**Background**

Feed mills and grain laboratories check ground samples for protein, fat and moisture many times a shift. Our buyer sells complete analysis systems to them, with its own calibrations and software. It needs a benchtop near-infrared analyser that feeds itself with round sample cups from the side, so that an operator can load it and walk away.

**Goals**

- Measure from 1100 to 2500 nm with a bandwidth of 10 nm or less.
- Read each cup at ten places, since ground samples are uneven.
- Measure one cup while four wait, at one cup a minute.
- Check itself against a white and a wavelength reference without the operator.
- Identify each cup, and set those that fail apart from the good ones.
- Let the operator open the cup path for cleaning without tools. It must stay open by itself, with its drives dead.
- Let the user change the lamp without removing the housing.

**Constraints**

- Cups: 50.5 mm across, 12 mm thick, up to 60 g filled, with a 125 kHz tag in the back. Five are supplied with each analyser.
- Measured cups leave on the loading side, 90 to 100 mm above the bench, into the buyer's rack.
- Bench space with cups in place: 440 mm wide, 520 mm deep, 320 mm high. Mass under 20 kg.
- Rooms are dusty with flour.
- The analyser travels by courier; jolts of 20 g must not harm the optics.
- Mains 100 to 240 V through an IEC C14 inlet; data through USB type B.
- 120 a year. This is a premium instrument: repeatable readings come before cost.
- The maker is a precision machining and sheet-metal shop. The volume pays for no moulds or dies, and fitters assemble by hand.

**Design reasoning**

**What the brief asks of the machine**

The cup weighs 0.6 N, so feeding it takes little force. The hard demands are a stable optical path, a cup that seats the same way each time, and a feeder at most 130 mm deep on a body of about 380 mm.

**Decisions on the cups' path**

1. **Cups stand on edge and roll.** A flat turntable for five cups needs a pitch radius of 52 / (2 sin 36°) = 44 mm, so it is 139 mm across. In front of a 382 mm body that makes over 520 mm. On edge, the layers are liner 2, lane 13, plate 6, drive space 48 and lid 6: 75 mm. A window standing upright also collects less flour.

2. **The infeed slopes by 10°.** Four cups press downhill with 4 × 0.59 × sin 10° = 0.41 N. The last cup's top is 282 mm above the bench; 20° would bring it to about 307 mm.

3. **One carousel loads, measures, releases and brings the references.** Two gates at a fixed window would need another drive for the references. The acetal carousel, 130 mm across, has one recess of R25.4 and two sealed standards. A cup enters at 151°, is read at 180° and leaves at 212°. If a post stands out 4 mm, the cup stays in and drops into a catch at 272°. While the catch's sensor sees a cup, the next failed one waits in the carousel; let out with only a mark on its tag, it would reach the rack among the good ones.

4. **The carousel is geared 5:1.** Tyre drag is at most 0.8 × 2.2 N × 67 mm = 0.12 N m, and the cup adds 0.6 N × 42 mm = 0.025 N m. A 0.14 N m stepper alone has nothing to spare. With 18 and 90 teeth of module 0.8 it gives 0.35 N m rated and 0.65 peak. Two 608 bearings carry the stainless shaft; a felt ring keeps flour out.

5. **The gate's finger points at the first cup's centre.** The queue then turns it only by friction: about 0.52 N × 0.3 × 28.6 mm = 0.0045 N m. The servo is rated at 0.06.

6. **A sprung tyre turns the cup.** The spring's 5.3 N acts at 10 mm and the tyre at 24 mm from the pivot: 2.2 N. At a friction of only 0.6 that gives 33 N mm at the cup, against about 14 for the cup sliding in its recess. The beam lies 8 mm off the cup's axis, so ten readings, 36° apart, have their centres 5 mm apart on a ring.

7. **A weight seats the cup.** The brass slug's 1.06 N at 23 mm gives 0.54 N at the shoe, 45 mm from the hinge. This needs no drive. The shoe also carries the tag reader's coil.

**Decisions on the light**

8. **A scanning grating.** Fixed filters would need about 140 bands. With 600 lines/mm and a half-angle of 21.8°, the wavelength is 3095 nm × sin θ. A swing from 20.5° to 54.5° covers 1084 to 2520 nm.

9. **Focal length 200 mm, slits 0.8 mm.** The bandwidth is at most 0.8 / 200 × 1667 = 6.7 nm. At 100 mm it would be 13 nm; at 300 mm the bench would grow by about 100 mm and break the depth limit.

10. **The grating is driven directly.** Moving parts of about 4.3 × 10⁻⁵ kg m² brought to 130°/s in 0.05 s need 0.002 N m; the motor is rated at 0.1. An encoder on the same shaft leaves no gear play in the wavelength.

11. **Two order filters and a blank sit on a small paddle.** Its stepper peaks at 0.011 N m; a fast step needs about 0.0014.

12. **The detector looks at the sample from 40° beside the beam**, so the window's direct reflection misses it.

13. **The optics float.** The 12 mm aluminium bench stands on three rubber mounts. Four stops allow 1.5 mm each way. At 20 g an estimated 5.7 kg gives 1,120 N; if only two pins take it, each sees 560 × 8.5 / 21.2 = 225 MPa, against about 275 for 6061-T6. That is for a steady load; the blow after 1.5 mm of free travel comes on top.

14. **The lamp's heat goes down and out.** A phenolic spacer separates the 20 W lamp from the slit wall, and the fan's air leaves past its fins through a duct. Should the fan stop or its filter clog, the lamp house would by estimate get 20 W / (0.012 m² × 10 W/m²K) = 167 °C hotter than the room, and the duct's PA12 melts at about 180 °C. A thermal cut-out on top of the house therefore breaks the lamp's current at 100 °C, at which the duct still bears its own 49 g.

**Decisions on the housing and access**

15. **Flat plates carry the load, and the cover carries none.** A 10 mm face plate holds hinges, window and detector head. A 3 mm steel base, a 4 mm back plate and two tie rods complete the chassis. The cover is 1.5 mm aluminium and slides off backwards.

16. **The whole feeder swings down by 85°.** Open and full it asks about 2.5 N m. Two torque hinges of 2.4 N m give 4.8, or 3.8 if they are 20 % weak; with 1.8 N m each, the margin would then be only about 15 %, and a falling feeder could trap a hand. Closing takes 4.8 + 2.5 = 7.3 N m, about 44 N at the feeder's upper edge. A stay ends the swing. A finger lifts the latch, and a reed switch cuts the feeder's power.

17. **The lamp hatch is behind the feeder**, where a 64 mm opening passes the 40 mm lamp holder.

**Making 120 a year**

- Milled 6061: main plate, lid, face plate, bench, detector head. The 6 mm main plate gives M3 threads twice their diameter in depth.
- Milled acetal: tracks, carousel, gate and swing arms. They need no grease that would hold flour.
- Turned: cups, housings, shafts, mirror cells.
- Laser-cut, and bent where the shape asks for it: base, cover, liner, baffles, brackets. Most brake bends take an inside radius of 1 to 1.5 times the sheet's thickness; the cover's corners are rolled.
- Sintered PA12: only the lamp duct, a tall tube that would otherwise be folded and joined.
- Inside the optics, carbon-black paint is used, because dyed anodising is bright in the near infrared.
- Bought: motors, servo, solenoid, sensors, hinges, bearings, optics, lamp, thermal cut-out, detector, 108 W supply, inlet and fan.

**Wires**

- One four-core harness with 24 V and RS-485 crosses the hinge line, with its slack behind the face plate. Its plugs pass 12 mm holes; slit grommets follow.
- The feeder has its own board, so motor leads stay inside its box.
- Mains leads run through a tied boot and a clip. Base, cover and back plate have earth studs.

**Assembly and service**

1. Build the face plate with its detector head, liner and window, and screw it to the base.
2. Build the feeder aside and hinge it on. Pass the harness, then close the drive box.
3. Fit duct, supply, main board and bench legs.
4. Build and close the optics' walls aside, lower the bench in, and add its lid.
5. Fit back plate, fan filter and cover.
6. For the lamp: switch off at the inlet, let the lamp cool, open the feeder, remove two hatch screws, unplug the lead, loosen two screws and twist the lamp off.

**Check against the brief**

- Range: met by the grating's swing, 1084 to 2520 nm; the signal near 2500 nm, where the glass lenses absorb, is to be tested. If it is too weak, the three lenses must be redrawn in infrared-grade fused silica.
- Bandwidth: met by the slits, 6.7 nm at worst; lens and mirror errors to be tested.
- Ten places: met in number, but the light spot, an estimated 12 mm wide, overlaps the next; whether that evens out the sample is to be tested.
- Four waiting, one a minute: the queue is met. Motion and ten single sweeps take about 15 s; to be tested.
- References and identification: provided; to be tested.
- Repeatable readings: not shown. The buyer must say how far they may spread; then one cup, reseated many times, is to be read against that.
- Failed cups apart: missed from the second one on. The catch takes one cup; the next to fail waits in the carousel, and the queue stands still until the operator empties the catch. None leaves with the good ones, but the operator can't walk away. The catch must become a rail for all five cups, 5 × 50.5 = 253 mm long, whose room under the outfeed has to be worked out.
- Opening without tools: met. The stay holds the feeder at the end of its swing; on the way there, the hinges hold it with 2 × 2.4 × 0.8 = 3.8 N m at their weakest, by estimate half as much again as the load.
- Drives dead when open: met for the feeder.
- Lamp change: met, with hex keys.
- Cup size and load: met. The lane is 13 mm wide for 12, the recess 50.8 mm for 50.5, and with 60 g the carousel needs 0.12 + 0.025 = 0.145 N m of its 0.35. Five cups are in the model.
- Exit height: met, 95 mm. The lower arm has no fence beyond the body and no end stop, so the handover to the rack must be tested. A fence and a stop have to be worked out for it, once the buyer has sent the rack's sizes.
- Size: met, 392 × 464 × 282 mm with cups.
- Mass: met by estimate, 16 to 17 kg.
- Dust: to be tested.
- 20 g: not shown. Even with no free travel, a sudden load can double the pins' stress to 2 × 225 = 450 MPa, over the 275, and the 1.5 mm of travel adds to that, so thicker pins or steel ones, with a rounded root, must be worked out. The front stops are 92.5 mm long, so their M6 screws see about 560 × 101 / 9.6 = 5,900 N even without the blow, and need the same sum; they and the optics' setting are to be tested.
- Mains and USB: met by the C14 inlet, a supply for 100 to 240 V, and the type B socket's place on the main board with its opening in the back plate.
- No moulds or dies: met.
- Cost: not costed.
- Other weak spots: the steel screws through the lamp spacer carry heat past it, and the duct's temperature beside the lamp must be measured. So must the lamp house's, which has to stay below the cut-out's 100 °C in normal use.

To the buyer: the model that follows doesn't yet have the longer catch. This holds up its release, because a second failed cup stops the queue. So do the transit stops, until they are shown to bear 20 g.

design.py (build123d, millimetres) builds the pieces and their assembly, and ends with product, the parts list, where each made piece names the folder of its shop programs. Its other words: bodies: what moves as one, the first standing still; joins: how the copies of a body hold; joints: a tree, each at 0 in the pose drawn; after: joints that move first; holds_by: the pair that keeps a setting, or hand, or load; lifts_off: kept on by its weight, or free to be pulled out; flexible: thin and springy; stops: copies that meet at the end of a range; couples: gears, screws, belts and cables; followers: pushed along until they touch; springs: their two ends; cables: drawn only; order: each copy with the way it comes from, and how far; show: about six seconds of the product at work; in_place: wound, tied or threaded where it sits; yearly: how many are made in a year; spec: the ratings, loads, sizes and flows of such a product; turn: leaves its place by turning; drives: what moves each axis; tools: tool points with their payload. Part 1 of 5:

FILE: design.py
"""Benchtop near-infrared analyser with a side loader for round sample cups.

A place on the feeder's side is (x, z, w): w runs outward from the analyser's face, toward the viewer.
"""
from functools import cache
from math import acos, asin, atan2, cos, degrees, dist, hypot, pi, radians, sin, tan

from build123d import *


def polar(radius, angle, centre=(0, 0)):
    return centre[0] + radius * cos(radians(angle)), centre[1] + radius * sin(radians(angle))


# ---------------------------------------------------------------- sizes
# Metric screws
PITCH = {1.6: 0.35, 2: 0.4, 3: 0.5, 4: 0.7, 5: 0.8, 6: 1}
CLEARANCE = {1.6: 1.8, 2: 2.4, 3: 3.4, 4: 4.5, 5: 5.5, 6: 6.6}  # ISO 273, medium
COUNTERBORE = {2: 4.3, 3: 6.5, 4: 8, 6: 11}  # DIN 974
CAP_HEAD = {1.6: 3, 2: 3.8, 3: 5.5, 4: 7, 5: 8.5, 6: 10}  # ISO 4762
BUTTON_HEAD = {3: (5.7, 1.65), 4: (7.6, 2.2), 5: (9.5, 2.75)}  # ISO 7380
SUNK_HEAD = 2.24  # ISO 10642, times the thread
HEX_KEY = {1.6: 1.5, 2: 1.5, 3: 2.5, 4: 3, 5: 4, 6: 5}
WASHER = {2: (2.2, 5, 0.3), 3: (3.2, 7, 0.5), 4: (4.3, 9, 0.8)}  # ISO 7089: bore, outside, thickness
NUT = {3: (5.5, 2.4), 4: (7, 3.2)}  # ISO 4032: across flats, height
LOCK_WASHER = (4.3, 8, 0.5)  # DIN 6797 A, M4, pressed flat
CLINCH_NUT = {3: (4.2, 6.3, 1.5), 4: (5.4, 7.9, 2), 5: (6.4, 8.7, 2)}  # hole, body, height
DOWEL_PRESS = 0.02  # holes for pressed dowels are reamed so much under size
EDGE = 0.8  # chamfer on the coloured pieces

# Ball bearing 608 and its circlip, DIN 471
BEARING_BORE, BEARING_D, BEARING_T = 8, 22, 7
BEARING_SHAFT_SHOULDER, BEARING_SEAT_SHOULDER = 11, 19
TIGHT_SEAT, SLIDING_SEAT = BEARING_D - 0.01, BEARING_D + 0.01  # M7 and H7
JOURNAL, SHAFT_END = BEARING_BORE + 0.005, BEARING_BORE - 0.02  # k5 under the bearings, f7 where rings and hubs slide on
CIRCLIP_T, CIRCLIP_GROOVE_D, CIRCLIP_GROOVE_W = 0.8, 7.6, 0.9
MAGNET_D, MAGNET_T = 6, 3

# Body
BODY_W, BODY_D, BODY_R = 308, 382, 25
FOOT_H, BODY_TOP = 20, 254
COVER_T, COVER_PLAY, COVER_RETURN = 1.5, 0.5, 37  # the cover wraps under the base and slides off between the feet and the sides
FACE_T, BACK_T, BASE_T = 10, 4, 3
BASE_Z = FOOT_H + COVER_T + COVER_PLAY
FLOOR_Z = BASE_Z + BASE_T
BASE_INSET, BASE_FLANGE = 27, 24.5
BASE_SCREWS = [(BODY_W / 2 + k * 90, 37) for k in (-1, 0, 1)]  # in both flanges
TIE_D, TIES = 12, [(16, 232), (BODY_W - 16, 232)]
FEET, FOOT_SEAT = [(x, y) for x in (52, BODY_W - 52) for y in (45, BODY_D - 45)], 5.6
COVER_PINS, COVER_PIN_Y = (31, BODY_W - 31), FACE_T / 2  # in the face's lower edge; slots in the cover's returns slide on to them
COVER_BLOCK, COVER_BLOCK_Z, COVER_BLOCK_HOLE = (12, 22, 12), 160, 5  # on the back plate, for the cover's two screws
COVER_BLOCKS = [(x, COVER_BLOCK_Z) for x in (COVER_T + COVER_BLOCK[0] / 2, BODY_W - COVER_T - COVER_BLOCK[0] / 2)]
COVER_SCREW = (BODY_D - BACK_T - COVER_BLOCK[2] / 2, COVER_BLOCK_Z + COVER_BLOCK_HOLE)
EXTENSION_HOLE = (6.5, 166)  # M4 in the face, where a longer rail can be fixed
PANEL_Y, PANEL_Z, PANEL_L, PANEL_H, PANEL_T = 152, 123, 296, 20, 5
PANEL_SCREWS = (-47, 47)
SERVICE_SLOT = (60, 12)  # behind the side panel
FILTER_SIZE, FILTER_T, FILTER_TAB = (87, 84), 4, (100, 12)  # the mat is drawn out upward by its tab
FILTER_FRAME, FILTER_FRAME_T, FILTER_WINDOWS, FILTER_BAR = (104, 88), 1.5, 3, 3
FILTER_SPACER = (3.2, 6, 3)  # the foam is squeezed by a quarter
FILTER_SCREWS = [(x, y * (FILTER_SIZE[1] - FILTER_SPACER[1]) / 2) for x in (-47, 47) for y in (-1, 1)]
SUPPLY_AT, SUPPLY_HOLES = (79, 245), [(x, y) for x in (-52.5, 52.5) for y in (-38.5, 38.5)]
EARTH_AT, COVER_STUD, BACK_STUD, TERMINAL_T = (84, 338), (360, PANEL_Z), (82, 110), 0.75  # earth studs in base, cover and back plate
COVER_NOTCH = (13, 13)  # in the back plate's edge: the cover's earth tab and clinch nuts slide out through it
TAB_WIDE, TAB_CRANK, TAB_L, TAB_PLUG_L = 6.3, 1.6, 17, 20  # flat quick-connect, DIN 46244
EARTH_WASHERS = [k * (LOCK_WASHER[2] + NUT[4][1]) + terminals * TERMINAL_T
                 for k, terminals in enumerate((0, 1, 4))]  # the inlet's earth lies under a locked nut of its own
CLIP_AT, MAINS_CLIP_AT, CLIP_REACH, CLIP_T = (260, 140), (38, 322), 10, 1.2  # P-clips of the feeder's harness and the mains leads
INLET_AT, INLET_CUT, INLET_SCREWS = (55, 90), (27.5, 47.5), (-20, 20)  # IEC 60320 C14 with switch and fuse
INLET_PINS, INLET_TABS = [(-7, -15.5), (7, -15.5), (0, -11.5)], [(x, y) for y in (10.5, 17.5) for x in (-4, 4)]
INLET_BODY, INLET_DEPTH = (INLET_CUT[0] - 0.4, INLET_CUT[1] - 0.4, 2.3), 24
BOOT_L, BOOT_T, BOOT_NECK = 52, 1.2, (5, 8, 10)  # over the inlet's tabs; a tie shuts its neck on the three leads
BOOT_CLAMP_AT = 15  # a second tie holds its skirt on the inlet
FAN_AT, FAN_PITCH, FAN_BORE, FAN_T = (135, 88), 71.5, 76.4, 25  # 80 mm fan; it blows in through the filter

# Layers of the feeder, along w
LINER_T, LANE, PLATE_T, BOX_DEPTH, LID_T = 2, 13, 6, 48, 6
PLATE_IN = LINER_T + LANE
PLATE_OUT = PLATE_IN + PLATE_T
LID_IN = PLATE_OUT + BOX_DEPTH

# Sample cups and the rails that they roll on
CUP_D, CUP_T, CUP_BORE = 50.5, 12, 38
CUP_BACK_D, CUP_BACK_T, CUP_BACK_PRESS = 39, 1.5, 0.4
CUP_GLASS_D, CUP_GLASS_T = 42, 1.5
GLASS_SINK, GLASS_BEAD = 0.3, 0.3  # a glass lies dry on its ledge, below the face that runs on the liner, in a bead of silicone round its rim
TAG_D, TAG_T = 38.8, 0.2  # RFID sticker; its winding keeps to the middle, clear of the ring
FIRST_CUP, QUEUE = (113, 230), 4
SLOPE, EXIT_SLOPE = 10, 5
RAIL_ZERO = polar(CUP_D / 2, 270 - SLOPE, FIRST_CUP)
RAIL_DEPTH = 15.3


def rail(along, above=0):
    """A place beside the infeed rail, from where the first cup stands on it, downhill and upward."""
    return polar(above, 90 - SLOPE, polar(along, -SLOPE, RAIL_ZERO))


def under_rail(x, below=0):
    return x, RAIL_ZERO[1] - (x - RAIL_ZERO[0]) * tan(radians(SLOPE)) - below / cos(radians(SLOPE))


def lower_arm(x, above=0):
    """A place over the lower edge of the outfeed arm."""
    return x, 71 + above + x * tan(radians(SLOPE))


# Main plate
UPPER_TIP, LOWER_TIP, FORK_X, HORN_X, PLATE_RIGHT = -64.5, -55.5, 15.5, 148.5, 327
PLATE_BOTTOM, LATCH_SEAT, LATCH_NOTCH = 91, 251.5, 174.5
FENCE, ARM_H = 19, 32.5  # the plate over the infeed rail; height of the lower arm
TIP_R, FORK_R, VALLEY_R, PLATE_R = 5, (25, 22), 14, 25
ARM_ROOT = (PLATE_BOTTOM - lower_arm(0)[1]) / tan(radians(SLOPE))
INFEED_M4 = [under_rail(-54, 8), under_rail(17, 8)]
INFEED_M3 = [under_rail(86, 8)]
OUTFEED_M4 = [lower_arm(-47.5, 5.5)]
OUTFEED_M3 = [lower_arm(31, 6.5), lower_arm(109, 7), (203, 112)]
TRACK_SINK = {3: 6.5, 4: 6}  # counterbores in tracks and shroud
TAIL_SLOTS, SPARE_SLOT, SLOT_TRAVEL, SLOT_SINK = [(107.5, 194.5), (128, 181)], (127, 163.5), 2.5, 2.8
BLANKING_SCREW = (102.5, 158.5)
WIRE_HOLE, WIRE_HOLE_D, WIRE_BUSH_BORE = (141.5, 175), 9.5, 4  # the switches' JST PH plug passes the hole
HARNESS_AT, HARNESS_HOLE_D, HARNESS_D, GROMMET_BORE = (190, 110), 12, 4, 6  # the harness's JST PH plugs pass the holes

# Drive box
BOX = [(131, 99.5, 22), (294, 99.5, 28), (294, 250.5, 20), (157.5, 250.5, 6), (131, 172, 50)]
BOX_SLANT = degrees(atan2(BOX[3][1] - BOX[4][1], BOX[3][0] - BOX[4][0]))
WRAP_T, WRAP_INSET, WRAP_PLAY, WRAP_SEAT = 1, 1, 0.3, 1
WRAP_SEAM_X, WRAP_SEAM = 210, 0.5  # underneath
GROOVE_W = 2.2
PILLAR_D = 8
LID_SINK = 3.2
LID_BORED = [(164, 243), (284, 234.5), (138, 128.5), (285, 128.5)]
LID_SUNK = [(147, 114.5), (274, 114.5)]
PILLARS = LID_BORED + LID_SUNK

# Carousel: the recess is drawn at the window
CAROUSEL_AT, CAROUSEL_R = (242, 184), 65
CAROUSEL_T, CAROUSEL_W = 11.8, 2.7  # it stands 0.5 over a cup's back, and holds the pusher up between the stations
STATION_R, RECESS_R, FLARE_AT, FLARE = 42, 25.4, 50, 30  # the recess's mouth is flared
# a cup rolls in at 151 degrees (146 to 154 will do) and out at 212 (206 to 218); a reject drops at 272
SCAN_ANGLE, UNLOAD_ANGLE = 180, 212
SCAN_AT = polar(STATION_R, SCAN_ANGLE, CAROUSEL_AT)
BEAM_AT = (SCAN_AT[0] + 8, SCAN_AT[1])  # beside the cup's axis, so that a turn sweeps a ring of the sample
STANDARDS = [polar(STATION_R, SCAN_ANGLE + a) for a in (120, -120)]
STANDARD_D, STANDARD_PLAY, REFLECTOR_D, REFLECTOR_T = 40, 0.2, 32, 6  # the standards float, as thick as a cup
STANDARD_COLLAR, STANDARD_COLLAR_T, STANDARD_FLOAT = 42, 2, 0.3  # the collar keeps them in when the feeder is open
STANDARD_GLASS_D = 35  # sealed behind a glass as thick and as deep as a cup's
COLLAR_SEAT = CAROUSEL_W + CAROUSEL_T - (LINER_T + CUP_T - STANDARD_COLLAR_T - STANDARD_FLOAT)
SWEPT_R = 67.7  # room for a cup in the turning recess
WINDOW_D, WINDOW_CLEAR, WINDOW_SEAT = 34, 30, 0.2  # the seat leaves room for the glue, so that the glass never stands proud
FLANGE_D, FLANGE_W, FLANGE_T, FLANGE_SCREWS = 24, 9.6, 4.4, [polar(9, a) for a in (0, 120, 240)]
FLANGE_PIN_AT, FLANGE_PIN = polar(9, 60), (3, 8)  # clocks the carousel to the shaft, and so to both its magnets
BEARINGS_W = (17.5, 28)
HOUSING_PILOT, HOUSING_D, HOUSING_FLANGE, HOUSING_FLANGE_T = 26, 27, 42, 3
HOUSING_SCREWS = [polar(17.5, a) for a in (90, 210, 330)]
FELT_T, FELT_BORE = 2, 9.8  # the shaft squeezes it by a tenth
MODULE, WHEEL_TEETH, PINION_TEETH, BACKLASH = 0.8, 90, 18, 0.08
TEETH_W, TEETH_T, WHEEL_HUB_D = 45, 6, 16
WHEEL_W = BEARINGS_W[1] + BEARING_T + CIRCLIP_GROOVE_W
SHAFT_END_W = 54
KEY, KEY_L, KEY_W, KEY_SUNK = 2, 10, 43.5, 1.2  # DIN 6885 A
KEYWAY = (BEARING_BORE / 2 + KEY - KEY_SUNK + 0.2, KEY + 0.05)  # in the wheel's hub
HOME_MAGNET, HOME_KEEPER = (0, 25), (4.8, 25)  # a washer laps the magnet
KEEPER_POCKET, KEEPER_SINK = 8, 2  # the keeper's head passes 2.2 under the longest pins of the board
PINION_T, PINION_HUB_D, PINION_L, PINION_SCREW = 7, 12, 13, 10
STEPPER_AT = polar(MODULE * (WHEEL_TEETH + PINION_TEETH) / 2, 270, CAROUSEL_AT)
STEPPER_S, STEPPER_L, STEPPER_PILOT, STEPPER_SHAFT = 42.3, 20, 22, 5  # NEMA 17
STEPPER_HOLES = [(x, y) for x in (-15.5, 15.5) for y in (-15.5, 15.5)]  # NEMA 17
STEPPER_RELIEF, STEPPER_RELIEF_DEPTH = 46, 1.5
MOTOR_PLATE_W, MOTOR_PLATE_T, MOTOR_PLATE = PLATE_OUT + STEPPER_L, 3, (62, 43)
MOTOR_POSTS = [(x, y) for y in (-12, 12) for x in (-26.5, 26.5)]

# Gate: shut, its finger points at the first cup's centre
GATE_AT, GATE_SWING = (149, 190), 50
GATE_ANGLE = degrees(atan2(FIRST_CUP[1] - GATE_AT[1], FIRST_CUP[0] - GATE_AT[0]))
GATE_REACH = dist(FIRST_CUP, GATE_AT) - CUP_D / 2
GATE_W, GATE_T, GATE_ARM, GATE_HUB_D = 10.3, 4, 6, 8
GATE_TAIL, GATE_TAIL_ANGLE, GATE_STOP_ANGLE = 9.5, 110, 80
GATE_STOP = polar(GATE_TAIL, GATE_ANGLE + GATE_STOP_ANGLE, GATE_AT)
SERVO_EARS, SERVO_EAR_T, SERVO_POST = (-19.2, 8.6), 2.5, 10  # micro servo
SERVO_COLLAR, SERVO_TOP, SPLINE_D = 10.8, 13.8, 4.8  # 21-tooth spline
SPLINE_GRIP, SPLINE_BORE = 2.7, 4.7
SERVO_W = PLATE_OUT + SERVO_POST + SERVO_EAR_T
GATE_POSTS = [polar(-ear, BOX_SLANT, GATE_AT) for ear in SERVO_EARS]
GATE_L = SERVO_W - SERVO_TOP + SPLINE_GRIP - GATE_W

# Spinner
TYRE_BORE, TYRE_CORD, TYRE_SQUEEZE, TYRE_GROOVE = 16, 2, 0.2, 16.5  # O-ring, stretched by 3 %
SPINNER_AT = polar(CUP_D / 2 + TYRE_BORE / 2 + TYRE_CORD - TYRE_SQUEEZE, SCAN_ANGLE, SCAN_AT)
SPINNER_W, SPINNER_T, SPINNER_L, SPINNER_HUB_D, SPINNER_SCREW = 4, 5, 11, 10, 8
N20_SCREWS, N20_SHAFT, N20_ROOM = (-4.5, 4.5), 3, 16.2
MOUNT_W, MOUNT_T, MOUNT_BOSS, SPINNER_HOLE_D = 17, 2, 19, 21  # the boss meets the hole's wall at both ends of the swing
MOUNT_PIVOT, MOUNT_SLEEVE, MOUNT_PLAY = (12, 24), (3.2, 6, 10), 0.1  # from the wheel; the pivot stands over the tyre's grip
MOUNT_SWING = degrees((SPINNER_HOLE_D - MOUNT_BOSS) / 2 / hypot(*MOUNT_PIVOT))
SPRING_AT, SPRING_W, SPRING_SINK = (2, 25), PLATE_OUT + MOUNT_SLEEVE[2] / 2, 3.5
SPRING_WIRE, SPRING_D, SPRING_COILS, SPRING_FREE, SPRING_L = 0.5, 5, 8, 19, 12  # 5.3 N, which is 2.2 N at the tyre
SPRING_SEAT, SPRING_SEAT_SCREWS = (19, 10, 11), (-6, 6)
SPRING_SEAT_AT = (SPINNER_AT[0] + SPRING_AT[0], SPINNER_AT[1] + SPRING_AT[1] + SPRING_L - SPRING_SINK + SPRING_SEAT[1] / 2)
SPINNER_PIVOT = (SPINNER_AT[0] + MOUNT_PIVOT[0], SPINNER_AT[1] + MOUNT_PIVOT[1])

# Reject post
POST_AT = polar(70.4, 213, CAROUSEL_AT)
POST_D, POST_STROKE, POST_COLLAR_D, POST_COLLAR_T = 5, 4, 7.5, 4
BUSH_D, BUSH_L, BUSH_FLANGE, BUSH_PRESS = 8, 7, 10, 0.08
SOLENOID_L, SOLENOID_AXIS, SOLENOID_PIN, SOLENOID_GRIP, SOLENOID_SCREWS = 20, 6.3, 1.5, 4.5, (-5, 5)
SOLENOID_SPRING = 2.8 + POST_STROKE
SOLENOID_W = PLATE_IN + BUSH_L + POST_STROKE + POST_COLLAR_T + SOLENOID_L / 2
BRACKET_T, BRACKET_FOOT, BRACKET_WIDE, BRACKET_SCREWS = 1.5, 15, 18, [(-10, -5), (-10, 5)]
BRACKET_AT = (POST_AT[0] - SOLENOID_AXIS, POST_AT[1])

# Pusher
PUSHER_ARM, PUSHER_W, PUSHER_PIN, PUSHER_DROP, PUSHER_SWING = 45, 27, 3, -0.9, 4.4
PUSHER_AT = (SCAN_AT[0], SCAN_AT[1] + PUSHER_ARM)
ARM_WIDE, ARM_T, ARM_TOE = 10, 7, (-5.4, 8)
WEIGHT_D, WEIGHT_L, WEIGHT_AT = 24, 28, (9, -7)
FORK_SIZE, FORK_T, FORK_DROP, FORK_SCREWS = (26, 22), 10, 5, [(-9, 11), (9, 11)]
SHOE_TIP, SHOE_CONE, SHOE_D, SHOE_FLANGE, SHOE_FLANGE_T = 20, 2, 33, 39, 1.5  # the carousel's face runs under the cone
SHOE_OPENING = 36  # twice the coil's size, so that the plate doesn't short its field
SHOE_L = PUSHER_W - ARM_T / 2 - LINER_T - CUP_T
COIL_BORE, COIL_D, COIL_Z, COIL_T, COIL_LEAD = 14, 19, 3, 3, 8.5

# Tracks, guides and shroud
INFEED_TIP, TAIL_X, TAIL_Z, TAIL_CORNER = 159, 100, 171.5, 154
INFEED_KNEE, INFEED_DROP = 150, 17  # the rail's end falls away, to leave 52 under the latch
GATE_POCKET = 2 * (PLATE_IN - GATE_W) - GATE_T  # as much room under the gate as over it
LEVER_REACH = 9.4  # from a switch's middle to its lever's tip, which lies under a cup
SWITCHES = [(-LEVER_REACH, False), (LEVER_REACH - (QUEUE - 1) * CUP_D, True)]  # along the rail, and whether the lever points uphill
SWITCH_DROP, SWITCH_SINK, SWITCH_POCKET, SWITCH_SCREWS, SWITCH_T = 6, 8, (15.2, 13.7), (-3.25, 3.25), 5.8
WIRE_GROOVE, WIRE_GROOVE_DEPTH, WIRE_GROOVE_DROP = 2.2, 2.5, 12.6
GUIDE_T, GUIDE_AT, GUIDE_L, GUIDE_UP, GUIDE_DOWN, GUIDE_LIP, GUIDE_LIP_W, GUIDE_R = 1, -132.5, 49.5, 14, 17, 31, 19, 6
GUIDE_SCREWS = [(5, -7), (17, -7)]
OUTFEED_RISE, OUTFEED_KNEE, OUTFEED_END, OUTFEED_NECK = ARM_H + 0.8, 10, 218, 104
SWING_X, SWING_Z, SWING_RELIEF, SWING_FLOOR = -3, 87.5, 3.2, 77  # room to swing past the face
CHEEK_T, CHEEK_R, CHEEK_TOP, CHEEK_RIGHT = 1.5, 20, 138, 23.5
CHEEK_SCREWS = [lower_arm(-35, 20), lower_arm(-12, 22)]
SHROUD_NOSE, SHROUD_RIGHT, SHROUD_R = (173, 245.6), 318, 34
CHUTE_X, SHROUD_FOOT = 272, 106
SHROUD_SCREWS = [(201, 244.5), (305, 226), (310.5, 158)]
DOWEL_AT, INTERLOCK_AT = (298, 233), (291, 243)
LINER = (24, 103, 305, 252.5)
LINER_NOTCH = (147.5, 175, 222)  # room for the latch
LINER_STUDS = [(x, z) for x in (45, 164, 283) for z in (118, 212)]

# Service hinge, latch and stay
HINGE_W, HINGE_Z, HINGE_L, KNUCKLE_D, HINGE_PIN, LEAF_T = 19, 87.5, 37, 6, 4, 2.5
HINGES_X = (136.5, 291)
LEAF_SCREWS, LEAF_SCREW_Z = (-12.5, 12.5), 97.5
BLOCK_SIZE, BLOCK_M3, BLOCK_M4 = (28, 12, 10), (-10, 10), (-4.5, 4.5)
BLOCK_Z = HINGE_Z - KNUCKLE_D / 2 + LEAF_T + BLOCK_SIZE[1] / 2
OPENING = 85
STAY_X, STAY_T, STAY_R, STAY_WIDE, STAY_PIN = 297, 6, 52, 10, 4
SLEEVE_BORE, SLEEVE_D, STAY_SLEEVE = 3.5, 8, 5  # rubber, stretched over the stop pins
STAY_SCREWS, STAY_SLOT = (130, 139), (122.5, 150.5)
STAY_END = degrees(acos(-(HINGE_W + FACE_T + SLEEVE_D / 2) / STAY_R)) + OPENING
LATCH_T, LATCH_X = 1.5, SHROUD_NOSE[0] - 0.2
LATCH_W, LATCH_Z, LATCH_PIN, LATCH_LIFT, LATCH_DROP = 9, 248.2, 2.5, 10, 2.4
LATCH_MAGNETS, LATCH_MAGNET = [(153 + 5 * k, 2.7) for k in range(4)], 3  # in the plate's edge; they hold the tab's nose down with 6 N
LATCH_STOP, LATCH_STOP_PIN, LATCH_STOP_PLAY = (-4.5, -0.1), 1.5, 0.15  # a pin in a wide hole ends the lift at 12 degrees
LATCH_STOP_AT = (LATCH_Z + LATCH_STOP[1] - (LATCH_PIN + 0.1 - LATCH_STOP_PIN) / 2 + LATCH_STOP_PLAY, LATCH_W + LATCH_STOP[0])
HOOK_TOOTH, HOOK_RAMP = 1.9, (7, -2.4)  # the ramp's tip passes under the strike as the feeder swings shut
HOOK_X, HOOK_SLOT, HOOK_DROP, HOOK_PLAY = LATCH_X - LATCH_T / 2, 10, 4.2, 0.4
HOOK_STOP_Z = LATCH_Z - HOOK_DROP / cos(radians(LATCH_LIFT)) - (LATCH_W + FACE_T) * tan(radians(LATCH_LIFT))
STRIKE_T, STRIKE_SIZE, STRIKE_Z, STRIKE_SCREWS = 2, (30, 10), 247, (-10, 10)

# Reject catch
CATCH_X, CATCH_Z, CATCH_SCALLOP = (201, 291), (26, 58), 4.5
CATCH_BLEND = 3  # round its front
CRADLE_AT, CRADLE_R, CRADLE_DEPTH = (256, 61), 26, 17
CATCH_LIP = (214, 51.5)  # a rejected cup is rolled out over this, under the outfeed track
CATCH_SENSOR, CATCH_SENSOR_SIZE = (CRADLE_AT[0], 72), (4, 36)  # while it sees a cup, the next reject waits in the carousel
CATCH_M3, CATCH_SINK = (257.5, 29.5), 6
CATCH_M4 = (214, BASE_SCREWS[0][1])  # through the base's flange and the face

# Monochromator, Czerny-Turner, f 200; places on the bench count from the grating's axis
BEAM_Z = BEAM_AT[1]
SLIT_X, SLIT_Y, FOCAL = 60, -46, 200
GRATING_AT = (BEAM_AT[0] - SLIT_X, 160)
MIRROR_Y, FOCUS_TRAVEL = SLIT_Y + FOCAL - 4, 6  # the tilted mirrors focus the slit's width 4 short of f; their mounts slide to set it
MIRROR_TILT = degrees(atan2(SLIT_X, MIRROR_Y)) / 2
BENCH_Z, BENCH_T, BENCH_W, BENCH_L = 132, 12, 216, 264
WALL_H, WALL_T, OPTICS_LID_T = 75, 10, 3
BENCH_FRONT = SLIT_Y - WALL_T
BENCH_MID = BENCH_FRONT + BENCH_L / 2
BEAM_H = BEAM_Z - BENCH_Z - BENCH_T
WALL_SCREWS = (-85, 85)
BENCH_SCREWS = ([(x, BENCH_MID + k * (BENCH_L - WALL_T) / 2) for x in WALL_SCREWS for k in (-1, 1)]
                + [(k * (BENCH_W - WALL_T) / 2, BENCH_MID + y) for y in WALL_SCREWS for k in (-1, 1)])
LEGS, LEG_D, BUFFER_H, BUFFER_SINK = [(-70, -25), (70, -25), (0, 155)], 20, 20, 5.5
LEG_L = BENCH_Z - BUFFER_H - FLOOR_Z
STOP_X, STOP_D, STOP_PIN, STOP_GRIP, STOP_GAP = (-97, 97), 20, 6, 7, 1.5  # transit stops: the bench floats 1.5 every way, and no further
STOPS = [(GRATING_AT[0] + x, BENCH_Z + BENCH_T / 2) for x in STOP_X]
FRONT_STOP_L = GRATING_AT[1] + BENCH_FRONT - FACE_T - STOP_GAP
REAR_STOP_L = BODY_D - BACK_T - (GRATING_AT[1] + BENCH_FRONT + BENCH_L) - STOP_GAP
PORT_D, PORT_PILOT, PORT_SCREWS, SLIT_T, SLIT = 16, 3, (-13, 13), 0.5, (0.8, 8)
LAMP_HOUSE_D, LAMP_HOUSE_L, LAMP_BORE, LAMP_SCREWS, CONDENSER_D, CONDENSER_Z = 40, 60, 24, (-16, 16), 12, 20
LAMP_FLANGE_T, LAMP_GRIP, LAMP_TWIST, LAMP_PLUG = 3, (22, 16), 25, (10, 8, 8)  # it twists off its loosened screws, and its lead plugs in
LAMP_BREAK_D, LAMP_BREAK_T = 36, 8  # a phenolic spacer keeps the lamp's heat out of the slit wall
CUTOUT_D, CUTOUT_H, CUTOUT_STUD, CUTOUT_AT = 16, 10, 5, (18, 51)  # thermal cut-out on the lamp house: over its axis, and from the slit wall
DUCT, DUCT_T, DUCT_R, DUCT_RISE, DUCT_GAP = (52, 50), 1.5, 3, 12, 2.5  # round the lamp house, clear of it as the bench floats
DUCT_AT = (GRATING_AT[0] - SLIT_X, GRATING_AT[1] + BENCH_FRONT - LAMP_BREAK_T - DUCT[1] / 2)
DUCT_FOOT_T, DUCT_STUDS = 2, [(0, -33), (0, 33)]
OUTLET_SLOTS, OUTLET_SLOT, OUTLET_PITCH = 5, (6, 44), 9.5  # under the duct, where the air leaves
HATCH_AT, HATCH, HATCH_OPENING, HATCH_SCREWS = (GRATING_AT[0] - SLIT_X, BEAM_Z), (88, 68), 64, (-38, 38)  # to change the lamp
LENS_TUBE_D, LENS_TUBE_L, LENS_D, LENS_Z = 36, 53, 25, 47
MIRROR_D, MIRROR_T, CELL_D, CELL_BACK, CELL_RIM = 50, 10, 56, 8, 6
CELL_RING, CELL_GAP, CELL_SCREWS = 32, 1.6, [polar(22, a) for a in (90, 210, 330)]
MIRROR_MOUNT, MIRROR_MOUNT_SCREWS = (60, 70, 12), (-20, 20)
MIRROR_MOUNT_AT = MIRROR_T + CELL_BACK + CELL_GAP + MIRROR_MOUNT[2] / 2
KEY_HOLE_X = SLIT_X + (BENCH_FRONT + BENCH_L - WALL_T / 2 - MIRROR_Y) * tan(radians(MIRROR_TILT))
KEY_HOLES = [(side * KEY_HOLE_X + x, y) for side in (-1, 1) for x, y in CELL_SCREWS]  # in the rear wall, to set the mirrors
BAFFLE_T, BAFFLE_H = 1.5, WALL_H - 0.5  # each slit has a chamber of its own, and sees only its mirror
BAFFLE_X, BAFFLE_Y, BAFFLE_FLANGE, BAFFLE_SCREW_Y, BAFFLE_SCREWS = 42, 30, 18, 41, (-20, 15)
ENTRANCE_WINDOW, EXIT_WINDOW = (17, 26), (22, 26)  # the first passes no more than the grating takes
TRAP_X, TRAP_Y = 22, -33  # the corner that the zero order ends in
GRATING, GRATING_T, GRATING_ANGLE, GRATING_SWEEP = 50, 9.5, -37.5, 17  # 600 lines/mm, 1100 to 2500 nm
HOLDER_FOOT, HOLDER_BACK, HOLDER_FRONT = 12, 6, 9
STUB_D, STUB_FLAT = 6, 2.5  # both ends of the grating's shaft: a shoulder for holder and encoder hub, and flats that face the same way
HOLDER_Z = BEAM_Z - BENCH_Z - GRATING / 2 - HOLDER_FOOT
GRATING_STOPS = [polar(27.2, GRATING_ANGLE + 270 + k * 26.3) for k in (-1, 1)]  # met at 18 degrees
DRIVE_D, DRIVE_L, DRIVE_PILOT = 54, 44, 30
DRIVE_BEARINGS, WAVE_T, STATOR_Z = (-12, 4), 1.2, -22
STATOR_D, STATOR_T, ROTOR_BORE = 40, 8, 17  # frameless motor 40 x 8
READER_ANGLE = 90 + GRATING_ANGLE  # the flats point at the encoder's reader at mid scan, and the index lies over the hub's set screw
DRIVE_SCREWS = [polar(21, READER_ANGLE + a) for a in (0, 110, 250)]  # uneven, so that the housing goes on one way
DRIVE_LEAD_Z, DRIVE_NOTCH = -37, (6, 10)  # the motor's leads are laid into a notch, which the cap shuts
CAP_T, CAP_BORE, CAP_SCREWS = 3, 9, [polar(23.5, a) for a in (0, 110, 230)]  # uneven too
ENCODER_PILOT, ENCODER_PILOT_L, ENCODER_BASE_T, ENCODER_RIM, ENCODER_SCREWS = 12, 1.5, 2, 27, [(0, -17.5), (0, 17.5)]
ENCODER_HUB_D, ENCODER_HUB_Z, ENCODER_HUB_L, ENCODER_SCREW_Z = 12, 2.5, 7, 7  # under the cap; the shaft's shoulder sets the disc's gap
PADDLE_R, PADDLE_STEP, PADDLE_STOP = 32, 14 * 1.8, 15 * 1.8  # whole steps of the motor
PADDLE_GAP, PADDLE_T, PADDLE_SEAT, PADDLE_HUB_D, PADDLE_L, PADDLE_SCREW = 3, 2, 1.2, 12, 8, 4
ORDER_FILTER_D, ORDER_FILTER_T, ORDER_FILTER_CLEAR = 12.5, 2, 11.5  # the beam leaves 1.7 degrees each way, and the motor stands within 0.3
PADDLE_X = SLIT_X - PADDLE_R
PADDLE_TAIL, PADDLE_TAIL_WIDE, PADDLE_PIN, PADDLE_PIN_R = 22, 8, (3, 12), 19  # the tail swings between two pins
PADDLE_PIN_ANGLE = PADDLE_STOP + degrees(asin((PADDLE_TAIL_WIDE + PADDLE_PIN[0]) / 2 / PADDLE_PIN_R))
PADDLE_PINS = [polar(PADDLE_PIN_R, 180 + k * PADDLE_PIN_ANGLE) for k in (-1, 1)]
PADDLE_FLAG, PADDLE_MAGNET, PADDLE_SENSOR = (-16, 0), 3, (4, 16)  # a Hall switch sees 23 mT at the middle place and 1 at the others
SORTER_S, SORTER_L, SORTER_PILOT, SORTER_SHAFT, SORTER_SHAFT_L = 20, 28, 15, 4, 15  # NEMA 8
SORTER_HOLES = [(x, y) for x in (-8, 8) for y in (-8, 8)]  # NEMA 8
SORTER_SINK, SORTER_FLAT = 4, 1.5  # the motor is let into the slit wall

# Detector head: the detector looks at the sample from beside the beam
HEAD_LEFT, HEAD_RIGHT, HEAD_L, HEAD_H, HEAD_BORE = -22, 52, 38, 40, 24
VIEW_ANGLE, VIEW_DISTANCE, DETECTOR_BORE = 40, 55, 15.5
COLLECTOR_D, COLLECTOR_CLEAR, COLLECTOR_SEAT = 15, 13.5, 23  # the lens that gathers the sample's light on to the chip
DRILL_CONE = tan(radians(31)) / 2  # depth of a 118 degree drill's cone, times its diameter
DETECTOR_PINS, DETECTOR_PIN_L = [polar(5.1, 30 + 60 * k) for k in range(6)], 12  # TO-8
HEAD_SCREWS, HEAD_SINK, SINK_SCREWS = [(-14, 14), (14, -14)], 3, (-14, 14)
FACET = polar(VIEW_DISTANCE, 90 - VIEW_ANGLE, (0, -FACE_T - LINER_T))
SINK, SINK_AT, SINK_BASE, SINK_H, SINK_POCKET = (44, 49), (4, 0), 7, 18.5, (39, 35)  # the cooler's sink is the amplifier's screening box
SCREEN_T, SCREEN_SCREWS = 1.5, [(SINK_AT[0], y) for y in (-21, 21)]
SCREEN_WINDOW, SOCKET_D, SOCKET_H, LEAD_D = (13.5, 12), 14, 5.5, 3  # the two leads plug in through the lid

# Circuit boards, with their sockets
BOARD_T = 1.6
FEEDER_BOARD_W = 56  # its origin lies on the carousel's axis
FEEDER_BOARD = [(-33, -62), (37, -62), (37, 61), (-28, 61), (-28, 22), (-33, 17)]
PINION_ON_BOARD, PINION_HOLE_D = (0, STEPPER_AT[1] - CAROUSEL_AT[1]), 15
FEEDER_BOARD_HOLES = [(x, PINION_ON_BOARD[1] + y) for x, y in MOTOR_POSTS[:2]] + [(-22, 55), (26.5, 55)]
FEEDER_SOCKETS = {"coil": (-33, 11), "spinner": (-33, -2), "gate": (-33, -16), "switches": (-33, -27),
                  "post": (-33, -38), "harness": (-12, -62), "stepper": (12, -62)}
MAIN_BOARD, MAIN_BOARD_AT, MAIN_BOARD_POST = (100, 130), (230, 312), 25
MAIN_BOARD_HOLES = [(x, y) for x in (-45, 45) for y in (-59, 53)]
GROUND_BOND = MAIN_BOARD_HOLES[2]  # this hole is plated: the one place where 0 V meets the earthed chassis
MAIN_BOARD_Z = FLOOR_Z + MAIN_BOARD_POST
MAIN_SOCKETS = {"supply": (-44, 24), "fan": (-44, 41), "lamp": (-44, 6), "motor": (-44, -24), "hall": (-44, -43), "encoder": (-26, -60),
                "paddle": (-7, -60), "detector": (11, -60), "feeder": (30, -60), "interlock": (45, -46), "cooler": (45, -8), "catch": (45, -22),
                "usb": (0, 65)}
USB_CUT = (14, 13)  # USB type B
PREAMP_SOCKETS = {"main": (11.5, -9), "cooler": (18, -9)}  # its origin lies on the detector's axis
PREAMP, PREAMP_HOLES, PREAMP_POST = (36, 32), [(-9.5, -11.5), (17.5, 11.5)], 6

# ---------------------------------------------------------------- features
UP = (Align.CENTER, Align.CENTER, Align.MIN)
DOWN = (Align.CENTER, Align.CENTER, Align.MAX)


def shifted(points, by):
    return [(x + by[0], y + by[1]) for x, y in points]


def outline(*corners, plane=Plane.XY):
    """A face through corners (x, y), or (x, y, radius) where they are rounded."""
    with BuildSketch(plane) as sketch:
        Polygon(*[corner[:2] for corner in corners], align=None)
        for x, y, radius in [corner for corner in corners if len(corner) == 3]:
            fillet(sketch.vertices().sort_by_distance((x, y, 0))[0], radius)
    return sketch.sketch


def half_section(*corners):
    """Half of a turned piece through corners (diameter, z), or (diameter, z, chamfer)."""
    with BuildSketch(Plane.XZ) as sketch:
        Polygon(*[(corner[0] / 2, corner[1]) for corner in corners], align=None)
        for d, z, size in [corner for corner in corners if len(corner) == 3]:
            chamfer(sketch.vertices().sort_by_distance((d / 2, z, 0))[0], size)
    return sketch.sketch


def on_top(points, z):
    return Locations(*[(x, y, z) for x, y in points])


def from_below(points, z=0):
    return Locations(*[Location((x, y, z), (180, 0, 0)) for x, y in points])


def facing(normal, *points):
    return Locations(*[Plane(point, z_dir=normal).location for point in points])


def drill(d, depth):
    Cylinder(d / 2, depth, align=DOWN, mode=Mode.SUBTRACT)


def tap(m, depth):
    """A blind thread, and the core hole that runs on under it."""
    drill(m, depth)
    drill(m - PITCH[m], depth + 2 * PITCH[m])


def counterbore(m, sink, depth):
    drill(CLEARANCE[m], depth)
    drill(COUNTERBORE[m], sink)


def countersink(m, depth):
    drill(CLEARANCE[m], depth)
    Cone(m / 2, SUNK_HEAD * m / 2, (SUNK_HEAD - 1) * m / 2, align=DOWN, mode=Mode.SUBTRACT)


def gear_outline(teeth):
    """Involute spur teeth, 20 degrees, with one tooth on the x axis."""
    pitch = MODULE * teeth / 2
    base, root, tip = pitch * cos(radians(20)), pitch - 1.25 * MODULE, pitch + MODULE

    def half_tooth(radius):
        roll = acos(min(1, base / radius))
        return degrees((pi * MODULE / 4 - BACKLASH / 2) / pitch + tan(radians(20)) - radians(20) - tan(roll) + roll)

    with BuildSketch() as tooth:
        with BuildLine():
            flanks = [ThreePointArc(*[polar(r, side * half_tooth(r)) for r in (max(base, root), pitch, tip)]) for side in (-1, 1)]
            Line(flanks[0] @ 1, flanks[1] @ 1)
            Polyline(flanks[0] @ 0, *[polar(root - 0.5, side * half_tooth(root)) for side in (-1, 1)], flanks[1] @ 0)
        make_face()
    with BuildSketch() as sketch:
        Circle(root)
        with PolarLocations(0, teeth):
            add(tooth.sketch)
    return sketch.sketch


def box_outline(inset=0):
    with BuildSketch() as sketch:
        add(outline(*BOX))
        if inset:
            offset(amount=-inset)
    return sketch.sketch


def body_outline(inset=0):
    with BuildSketch() as sketch:
        with Locations((BODY_W / 2, (FOOT_H + BODY_TOP) / 2)):
            RectangleRounded(BODY_W - 2 * inset, BODY_TOP - FOOT_H - 2 * inset, BODY_R - inset)
    return sketch.sketch


def end_outline():
    """Face and back plate: inside the cover, with a tongue between its two returns."""
    with BuildSketch() as sketch:
        add(body_outline(COVER_T + COVER_PLAY))
        with Locations((BODY_W / 2, FOOT_H + COVER_T)):
            Rectangle(BODY_W - 2 * (COVER_RETURN + COVER_PLAY), 2 * COVER_T)
    return sketch.sketch


# ---------------------------------------------------------------- places
def front(x=0, z=0, w=0, turn=0):
    """Local z points out of the analyser's face."""
    return Location(Plane.XZ) * Location((x, z, w), (0, 0, turn))


def inward(x=0, z=0, w=0, turn=0):
    """Local z points into the analyser."""
    return front(x, z, w, turn) * Rot(0, 180, 0)


def edgewise(x, z, w):
    """Local x points out of the face, local y up, local z to the left."""
    return Location(Plane((x, -w, z), x_dir=(0, -1, 0), z_dir=(-1, 0, 0)))


def hanging(x, y, z):
    return Location((x, y, z), (180, 0, 0))


def point(place, x=0, y=0, z=0):
    return [round(value, 3) for value in (place * Pos(x, y, z)).position]


def switch_place(along, uphill):
    seat = front(*rail(along, -SWITCH_DROP), PLATE_IN - SWITCH_SINK, -SLOPE)
    return seat * Location((0, 0, SWITCH_T), (0, 180, 0)) if uphill else seat


def mirror_place(side):
    """On the bench, at a mirror's pole; local z points along its normal."""
    return Location((side * SLIT_X, MIRROR_Y, BENCH_T + BEAM_H), (0, 0, -side * MIRROR_TILT)) * front()


def mirror_screws():
    return [point(mirror_place(side), x, 0, -MIRROR_MOUNT_AT)[:2] for side in (-1, 1) for x in MIRROR_MOUNT_SCREWS]


OPTICS = Pos(*GRATING_AT, BENCH_Z)
FRONT_WALL = OPTICS * front(0, BENCH_T + BEAM_H, -BENCH_FRONT)  # its outer face, at the height of the beam
HOLDER = OPTICS * Location((0, 0, HOLDER_Z), (0, 0, GRATING_ANGLE))
HEAD = Pos(BEAM_AT[0], FACE_T, BEAM_Z)
FACET_PLANE = Plane((*FACET, 0), x_dir=(*polar(1, -VIEW_ANGLE), 0), z_dir=(*polar(1, 90 - VIEW_ANGLE), 0))
DETECTOR = HEAD * FACET_PLANE.location
PREAMP_PLACE = DETECTOR * Pos(0, 0, SINK_BASE + PREAMP_POST)
SCREEN = DETECTOR * Pos(0, 0, SINK_H + SCREEN_T)  # the lid's outer face
LEAD_CLIP = SCREEN * Location((*SCREEN_SCREWS[1], 0), (0, 0, 180)) * Pos(-CLIP_REACH, 0)
ENCODER = OPTICS * Location((0, 0, -DRIVE_L - CAP_T), (0, 0, READER_ANGLE)) * Rot(180, 0, 0)
SUPPLY = Location((*SUPPLY_AT, FLOOR_Z), (0, 0, 90))
EARTH_TERMINALS = [Location((*EARTH_AT, FLOOR_Z + EARTH_WASHERS[nut] - k * TERMINAL_T), (0, 0, turn))
                   for nut, k, turn in ((1, 1, 180), (2, 3, 0), (2, 2, 135), (2, 1, 70))]  # to inlet, supply, cover and back plate
BOND_STUDS = [Location(Plane((0, *COVER_STUD), x_dir=(0, -1, 0), z_dir=(1, 0, 0))), front(*BACK_STUD, -BODY_D, 270)]
BOND_TERMINALS = [stud * Pos(0, 0, sheet + WASHER[4][2]) for stud, sheet in zip(BOND_STUDS, (COVER_T, BACK_T))]
CLIPS = [Pos(*CLIP_AT, FLOOR_Z), Location((*MAINS_CLIP_AT, FLOOR_Z), (0, 0, 90))]
CLIP_STUDS = [clip * Pos(CLIP_REACH, 0, -BASE_T) for clip in CLIPS]
REAR_WALL = OPTICS * inward(0, BENCH_T + BEAM_H, -BENCH_FRONT - BENCH_L)
STAY_TIP = edgewise(STAY_X, HINGE_Z, HINGE_W) * Pos(*polar(STAY_R, STAY_END))
INLET = inward(*INLET_AT, -BODY_D)
FAN = inward(*FAN_AT, BACK_T + FAN_T - BODY_D, 90)
FILTER = inward(*FAN_AT, -BODY_D)
FAN_HOLES = shifted([(x * FAN_PITCH / 2, y * FAN_PITCH / 2) for x in (-1, 1) for y in (-1, 1)], FAN_AT)
PANEL = Location(Plane((0, PANEL_Y, PANEL_Z), x_dir=(0, -1, 0), z_dir=(-1, 0, 0)))
GATE = front(*GATE_AT, GATE_W, GATE_ANGLE)
GATE_SERVO = inward(*GATE_AT, SERVO_W, BOX_SLANT)
SPRING = front(*shifted([SPRING_AT], SPINNER_AT)[0], SPRING_W) * Rot(-90, 0, 0)
N20 = inward(*SPINNER_AT, MOUNT_W + MOUNT_T, 270)

STEPPER = front(*STEPPER_AT, MOTOR_PLATE_W)
PINION = front(*STEPPER_AT, TEETH_W - (PINION_T - TEETH_T) / 2, 90)
SOLENOID = Location(Plane((BRACKET_AT[0], -SOLENOID_W, BRACKET_AT[1]), x_dir=(0, -1, 0), z_dir=(1, 0, 0)))
PUSHER = edgewise(*PUSHER_AT, PUSHER_W)
GUIDE = front(*rail(GUIDE_AT), LINER_T - GUIDE_T, -SLOPE)
SORTER = FRONT_WALL * hanging(PADDLE_X, 0, -SORTER_SINK)
PADDLE = FRONT_WALL * hanging(PADDLE_X, 0, -WALL_T - PADDLE_GAP)
LAMP = FRONT_WALL * Pos(-SLIT_X, 0, LAMP_HOUSE_L)
LAMP_SOCKET = LAMP * Pos(0, 0, LAMP_FLANGE_T + LAMP_GRIP[1])
LAMP_CUTOUT = FRONT_WALL * Location((-SLIT_X, *CUTOUT_AT), (-90, 0, 0))  # local z points up
COVER_SIDES = [Location(Plane((x, *COVER_SCREW), z_dir=(side, 0, 0))) for x, side in ((0, -1), (BODY_W, 1))]
CUPS = [front(*rail(-k * CUP_D, CUP_D / 2), LINER_T) for k in range(QUEUE)] + [front(*SCAN_AT, LINER_T)]


# ---------------------------------------------------------------- feeder: plate and box
def make_main_plate():
    with BuildPart() as plate:
        extrude(outline(
            (*lower_arm(LOWER_TIP), TIP_R), (ARM_ROOT, PLATE_BOTTOM, 20), (PLATE_RIGHT, PLATE_BOTTOM, PLATE_R),
            (PLATE_RIGHT, BODY_TOP, PLATE_R), (LATCH_NOTCH + 3.5, BODY_TOP, 3), (LATCH_NOTCH, LATCH_SEAT, 3.5),
            (HORN_X, LATCH_SEAT, 1.5), (*under_rail(HORN_X, -FENCE), VALLEY_R), (*under_rail(UPPER_TIP, -FENCE), TIP_R),
            (*under_rail(UPPER_TIP, RAIL_DEPTH), TIP_R), (*under_rail(FORK_X, RAIL_DEPTH), FORK_R[0]),
            (*lower_arm(FORK_X, ARM_H), FORK_R[1]), (*lower_arm(LOWER_TIP, ARM_H), TIP_R)), PLATE_T)
        chamfer(plate.edges().group_by(Axis.Z)[-1], EDGE)
        with BuildSketch(Plane.XY.offset(PLATE_T)):  # groove for the wrap
            add(box_outline(WRAP_INSET - WRAP_PLAY))
            add(box_outline(WRAP_INSET - WRAP_PLAY + GROOVE_W), mode=Mode.SUBTRACT)
        extrude(amount=-WRAP_SEAT, mode=Mode.SUBTRACT)
        with BuildSketch(Plane.XY.offset(PLATE_T)), Locations(STEPPER_AT):  # air under the stepper
            RectangleRounded(STEPPER_RELIEF, STEPPER_RELIEF, 4)
        extrude(amount=-STEPPER_RELIEF_DEPTH, mode=Mode.SUBTRACT)
        for width, depth in ((COUNTERBORE[3], SLOT_SINK), (CLEARANCE[3], PLATE_T)):
            with BuildSketch(Plane.XY.offset(PLATE_T)), Locations(*TAIL_SLOTS, SPARE_SLOT):
                SlotCenterToCenter(SLOT_TRAVEL, width, rotation=90)
            extrude(amount=-depth, mode=Mode.SUBTRACT)
        for d, places in (
                (HOUSING_PILOT, [CAROUSEL_AT]), (SHOE_OPENING, [SCAN_AT]), (SPINNER_HOLE_D, [SPINNER_AT]),
                (HARNESS_HOLE_D, [HARNESS_AT]), (WIRE_HOLE_D, [WIRE_HOLE]), (CLEARANCE[3], [(STAY_X, z) for z in STAY_SCREWS]),
                (BUSH_D, [POST_AT, GATE_AT]), (3 - DOWEL_PRESS, [GATE_STOP]),  # reamed
                (4, INFEED_M4 + OUTFEED_M4), (2, GATE_POSTS), (3, plate_taps())):  # tapped
            with on_top(places, PLATE_T):
                drill(d, PLATE_T)
        with from_below(PILLARS):
            countersink(3, PLATE_T)
        with facing((0, 1, 0), *[(x, LATCH_SEAT, z) for x, z in LATCH_MAGNETS]):
            drill(LATCH_MAGNET + 0.1, LATCH_MAGNET + 0.1)
    return plate.part


def plate_taps():
    return (INFEED_M3 + OUTFEED_M3 + SHROUD_SCREWS + [BLANKING_SCREW]
            + [(x + dx, LEAF_SCREW_Z) for x in HINGES_X for dx in LEAF_SCREWS]
            + shifted(HOUSING_SCREWS + FEEDER_BOARD_HOLES[2:], CAROUSEL_AT) + shifted(MOTOR_POSTS, STEPPER_AT)
            + [SPINNER_PIVOT] + shifted([(x, 0) for x in SPRING_SEAT_SCREWS], SPRING_SEAT_AT) + shifted(BRACKET_SCREWS, BRACKET_AT)
            + shifted(FORK_SCREWS, PUSHER_AT))


def make_lid():
    with BuildPart() as lid:
        extrude(box_outline(), LID_T)
        chamfer(lid.edges().group_by(Axis.Z)[-1], EDGE)
        with BuildSketch():  # rebate for the wrap
            add(box_outline())
            add(box_outline(WRAP_INSET + WRAP_T + WRAP_PLAY), mode=Mode.SUBTRACT)
        extrude(amount=WRAP_SEAT, mode=Mode.SUBTRACT)
        with on_top(LID_BORED, LID_T):
            counterbore(3, LID_SINK, LID_T)
        with on_top(LID_SUNK, LID_T):
            countersink(3, LID_T)
    return lid.part


def make_wrap():
    with BuildPart() as wrap:
        with BuildSketch():
            add(box_outline(WRAP_INSET))
            add(box_outline(WRAP_INSET + WRAP_T), mode=Mode.SUBTRACT)
            with Locations((WRAP_SEAM_X, BOX[0][1])):
                Rectangle(WRAP_SEAM, 10, mode=Mode.SUBTRACT)
        extrude(amount=BOX_DEPTH + 2 * WRAP_SEAT)
    return wrap.part


def rod(d, length, ends):
    """A round spacer, tapped at both ends: ends = (thread, depth) at z = 0 and at the top."""
    with BuildPart() as bar:
        Cylinder(d / 2, length, align=UP)
        chamfer(bar.edges().filter_by(GeomType.CIRCLE), 0.4)
        with from_below([(0, 0)]):
            tap(*ends[0])
        with on_top([(0, 0)], length):
            tap(*ends[1])
    return bar.part


def make_pillar():
    return rod(PILLAR_D, BOX_DEPTH, [(3, 7.5)] * 2)


# ---------------------------------------------------------------- feeder: the cups' lane
def make_infeed_track():
    tip = under_rail(INFEED_KNEE)[1] - (INFEED_TIP + 4 - INFEED_KNEE) * tan(radians(INFEED_DROP))
    with BuildPart() as track:
        extrude(outline(
            (*under_rail(UPPER_TIP + 0.5, RAIL_DEPTH), TIP_R), (*under_rail(FORK_X + 5, RAIL_DEPTH), 6),
            (*under_rail(FORK_X + 12, RAIL_DEPTH + 5), 6), (*under_rail(TAIL_X - 8, RAIL_DEPTH + 5), 10), (TAIL_X + 14, TAIL_Z, 6),
            (TAIL_CORNER, TAIL_Z, 2), (TAIL_CORNER, SPINNER_AT[1]), (INFEED_TIP + 4, SPINNER_AT[1]),
            (INFEED_TIP + 4, tip), under_rail(INFEED_KNEE), (*under_rail(UPPER_TIP + 0.5), 2)), LANE)
        with on_top([SPINNER_AT], LANE):  # room for the spinner's wheel
            drill(TYRE_BORE + 2 * TYRE_CORD + 3, LANE)
        with Locations((INFEED_TIP, SPINNER_AT[1], 0)):
            Box(10, 30, LANE, align=(Align.MIN, Align.MIN, Align.MIN), mode=Mode.SUBTRACT)
        left, low = GATE_AT[0] - GATE_REACH - 1.5, GATE_AT[1] - GATE_TAIL - GATE_ARM / 2 - 0.7
        extrude(outline((left, GATE_AT[1] - 5, 3.5), (GATE_STOP[0] - 6, GATE_AT[1] - 5, 3), (GATE_STOP[0] + 1, low, 4), (INFEED_TIP + 5, low),
                        (INFEED_TIP + 5, FIRST_CUP[1]), (left, FIRST_CUP[1]), plane=Plane.XY.offset(LANE)), -GATE_POCKET, mode=Mode.SUBTRACT)
        with BuildSketch(Plane.XY.offset(LANE)), Locations(*[Location(rail(along), -SLOPE) for along, _ in SWITCHES]):
            RectangleRounded(SWITCH_POCKET[0], 2 * SWITCH_POCKET[1], 2.1)
            RectangleRounded(2 * LEVER_REACH + 4, 5, 2.1)
        extrude(amount=-SWITCH_SINK, mode=Mode.SUBTRACT)
        with BuildSketch(Plane.XY.offset(LANE)):
            for start, end in zip(wire_groove(), wire_groove()[1:]):
                middle = ((start[0] + end[0]) / 2, (start[1] + end[1]) / 2)
                SlotCenterPoint(middle, end, WIRE_GROOVE)
        extrude(amount=-WIRE_GROOVE_DEPTH, mode=Mode.SUBTRACT)
        for m, places in ((3, INFEED_M3), (4, INFEED_M4)):
            with from_below(places):
                counterbore(m, TRACK_SINK[m], LANE)
        with on_top(TAIL_SLOTS + [rail(GUIDE_AT + along, above) for along, above in GUIDE_SCREWS], LANE):
            drill(3, LANE)
        with on_top([rail(along + ds, -SWITCH_DROP) for along, _ in SWITCHES for ds in SWITCH_SCREWS], LANE):
            drill(1.6, LANE)
    return track.part


def wire_groove():
    """The switches' wires run in the track's outer side, from the upper switch to the hole in the plate."""
    return [rail(SWITCHES[1][0], -WIRE_GROOVE_DROP), rail(SWITCHES[0][0], -WIRE_GROOVE_DROP),
            (TAIL_X + 19, WIRE_HOLE[1]), WIRE_HOLE]


def make_infeed_guide():
    low, lip, r = -GUIDE_DOWN - GUIDE_T, GUIDE_LIP_W - LINER_T + GUIDE_T, 1.5
    with BuildPart() as guide:
        extrude(outline((GUIDE_UP, 0), (GUIDE_UP, GUIDE_T), (-GUIDE_DOWN, GUIDE_T, r), (-GUIDE_DOWN, lip, r + GUIDE_T), (-GUIDE_LIP, lip),
                        (-GUIDE_LIP, lip - GUIDE_T), (low, lip - GUIDE_T, r), (low, 0, r + GUIDE_T), plane=Plane.YZ), GUIDE_L / 2, both=True)
        ends = guide.edges().filter_by(Axis.Z).group_by(Axis.Y)
        fillet(ends[0] + ends[-1], GUIDE_R)
        with on_top(GUIDE_SCREWS, GUIDE_T):
            drill(CLEARANCE[3], GUIDE_T)
    return guide.part


def outfeed_top(x):
    return x, lower_arm(OUTFEED_KNEE, OUTFEED_RISE)[1] + (x - OUTFEED_KNEE) * tan(radians(EXIT_SLOPE))


def make_outfeed_track():
    neck = HINGES_X[0] - HINGE_L / 2 - 2
    with BuildPart() as track:
        with BuildSketch():
            add(outline(
                (*lower_arm(LOWER_TIP + 0.5, 0.5), TIP_R), (*lower_arm(SWING_X - 8, 0.5), 4), (SWING_X - 1, SWING_FLOOR, 5),
                ((SWING_FLOOR - lower_arm(0, 0.5)[1]) / tan(radians(SLOPE)), SWING_FLOOR, 20), (*lower_arm(neck, 0.5), 2),
                (neck, OUTFEED_NECK, 4.5), (OUTFEED_END, OUTFEED_NECK, 2), outfeed_top(OUTFEED_END),
                (*outfeed_top(OUTFEED_KNEE), 100), (*lower_arm(LOWER_TIP + 0.5, OUTFEED_RISE), TIP_R)))
            with Locations(CAROUSEL_AT):
                Circle(SWEPT_R, mode=Mode.SUBTRACT)
            with Locations((HARNESS_AT[0], HARNESS_AT[1] - 5)):
                SlotCenterToCenter(10, HARNESS_HOLE_D + 3, rotation=90, mode=Mode.SUBTRACT)
        extrude(amount=LANE)
        extrude(outline((SWING_X, SWING_FLOOR - 10), (neck, SWING_FLOOR - 10), (neck, SWING_Z), (SWING_X, SWING_Z, 4.5)),
                SWING_RELIEF, mode=Mode.SUBTRACT)
        for m, places in ((3, OUTFEED_M3), (4, OUTFEED_M4)):
            with from_below(places):
                counterbore(m, TRACK_SINK[m], LANE)
        with on_top(CHEEK_SCREWS, LANE):
            drill(3, LANE)
    return track.part


def make_outfeed_guide():
    with BuildPart() as guide:
        extrude(outline(
            (*lower_arm(LOWER_TIP + 0.5, 13), 3), (*lower_arm(SWING_X - 4, 13), 3), (SWING_X - 1, SWING_Z + 1, 2), (CHEEK_RIGHT, SWING_Z + 1, 3),
            (CHEEK_RIGHT, CHEEK_TOP, 1), (FORK_X, CHEEK_TOP, 1), (*lower_arm(FORK_X, OUTFEED_RISE), CHEEK_R),
            (*lower_arm(LOWER_TIP + 0.5, OUTFEED_RISE), TIP_R)), CHEEK_T)
        with on_top(CHEEK_SCREWS, CHEEK_T):
            drill(CLEARANCE[3], CHEEK_T)
    return guide.part
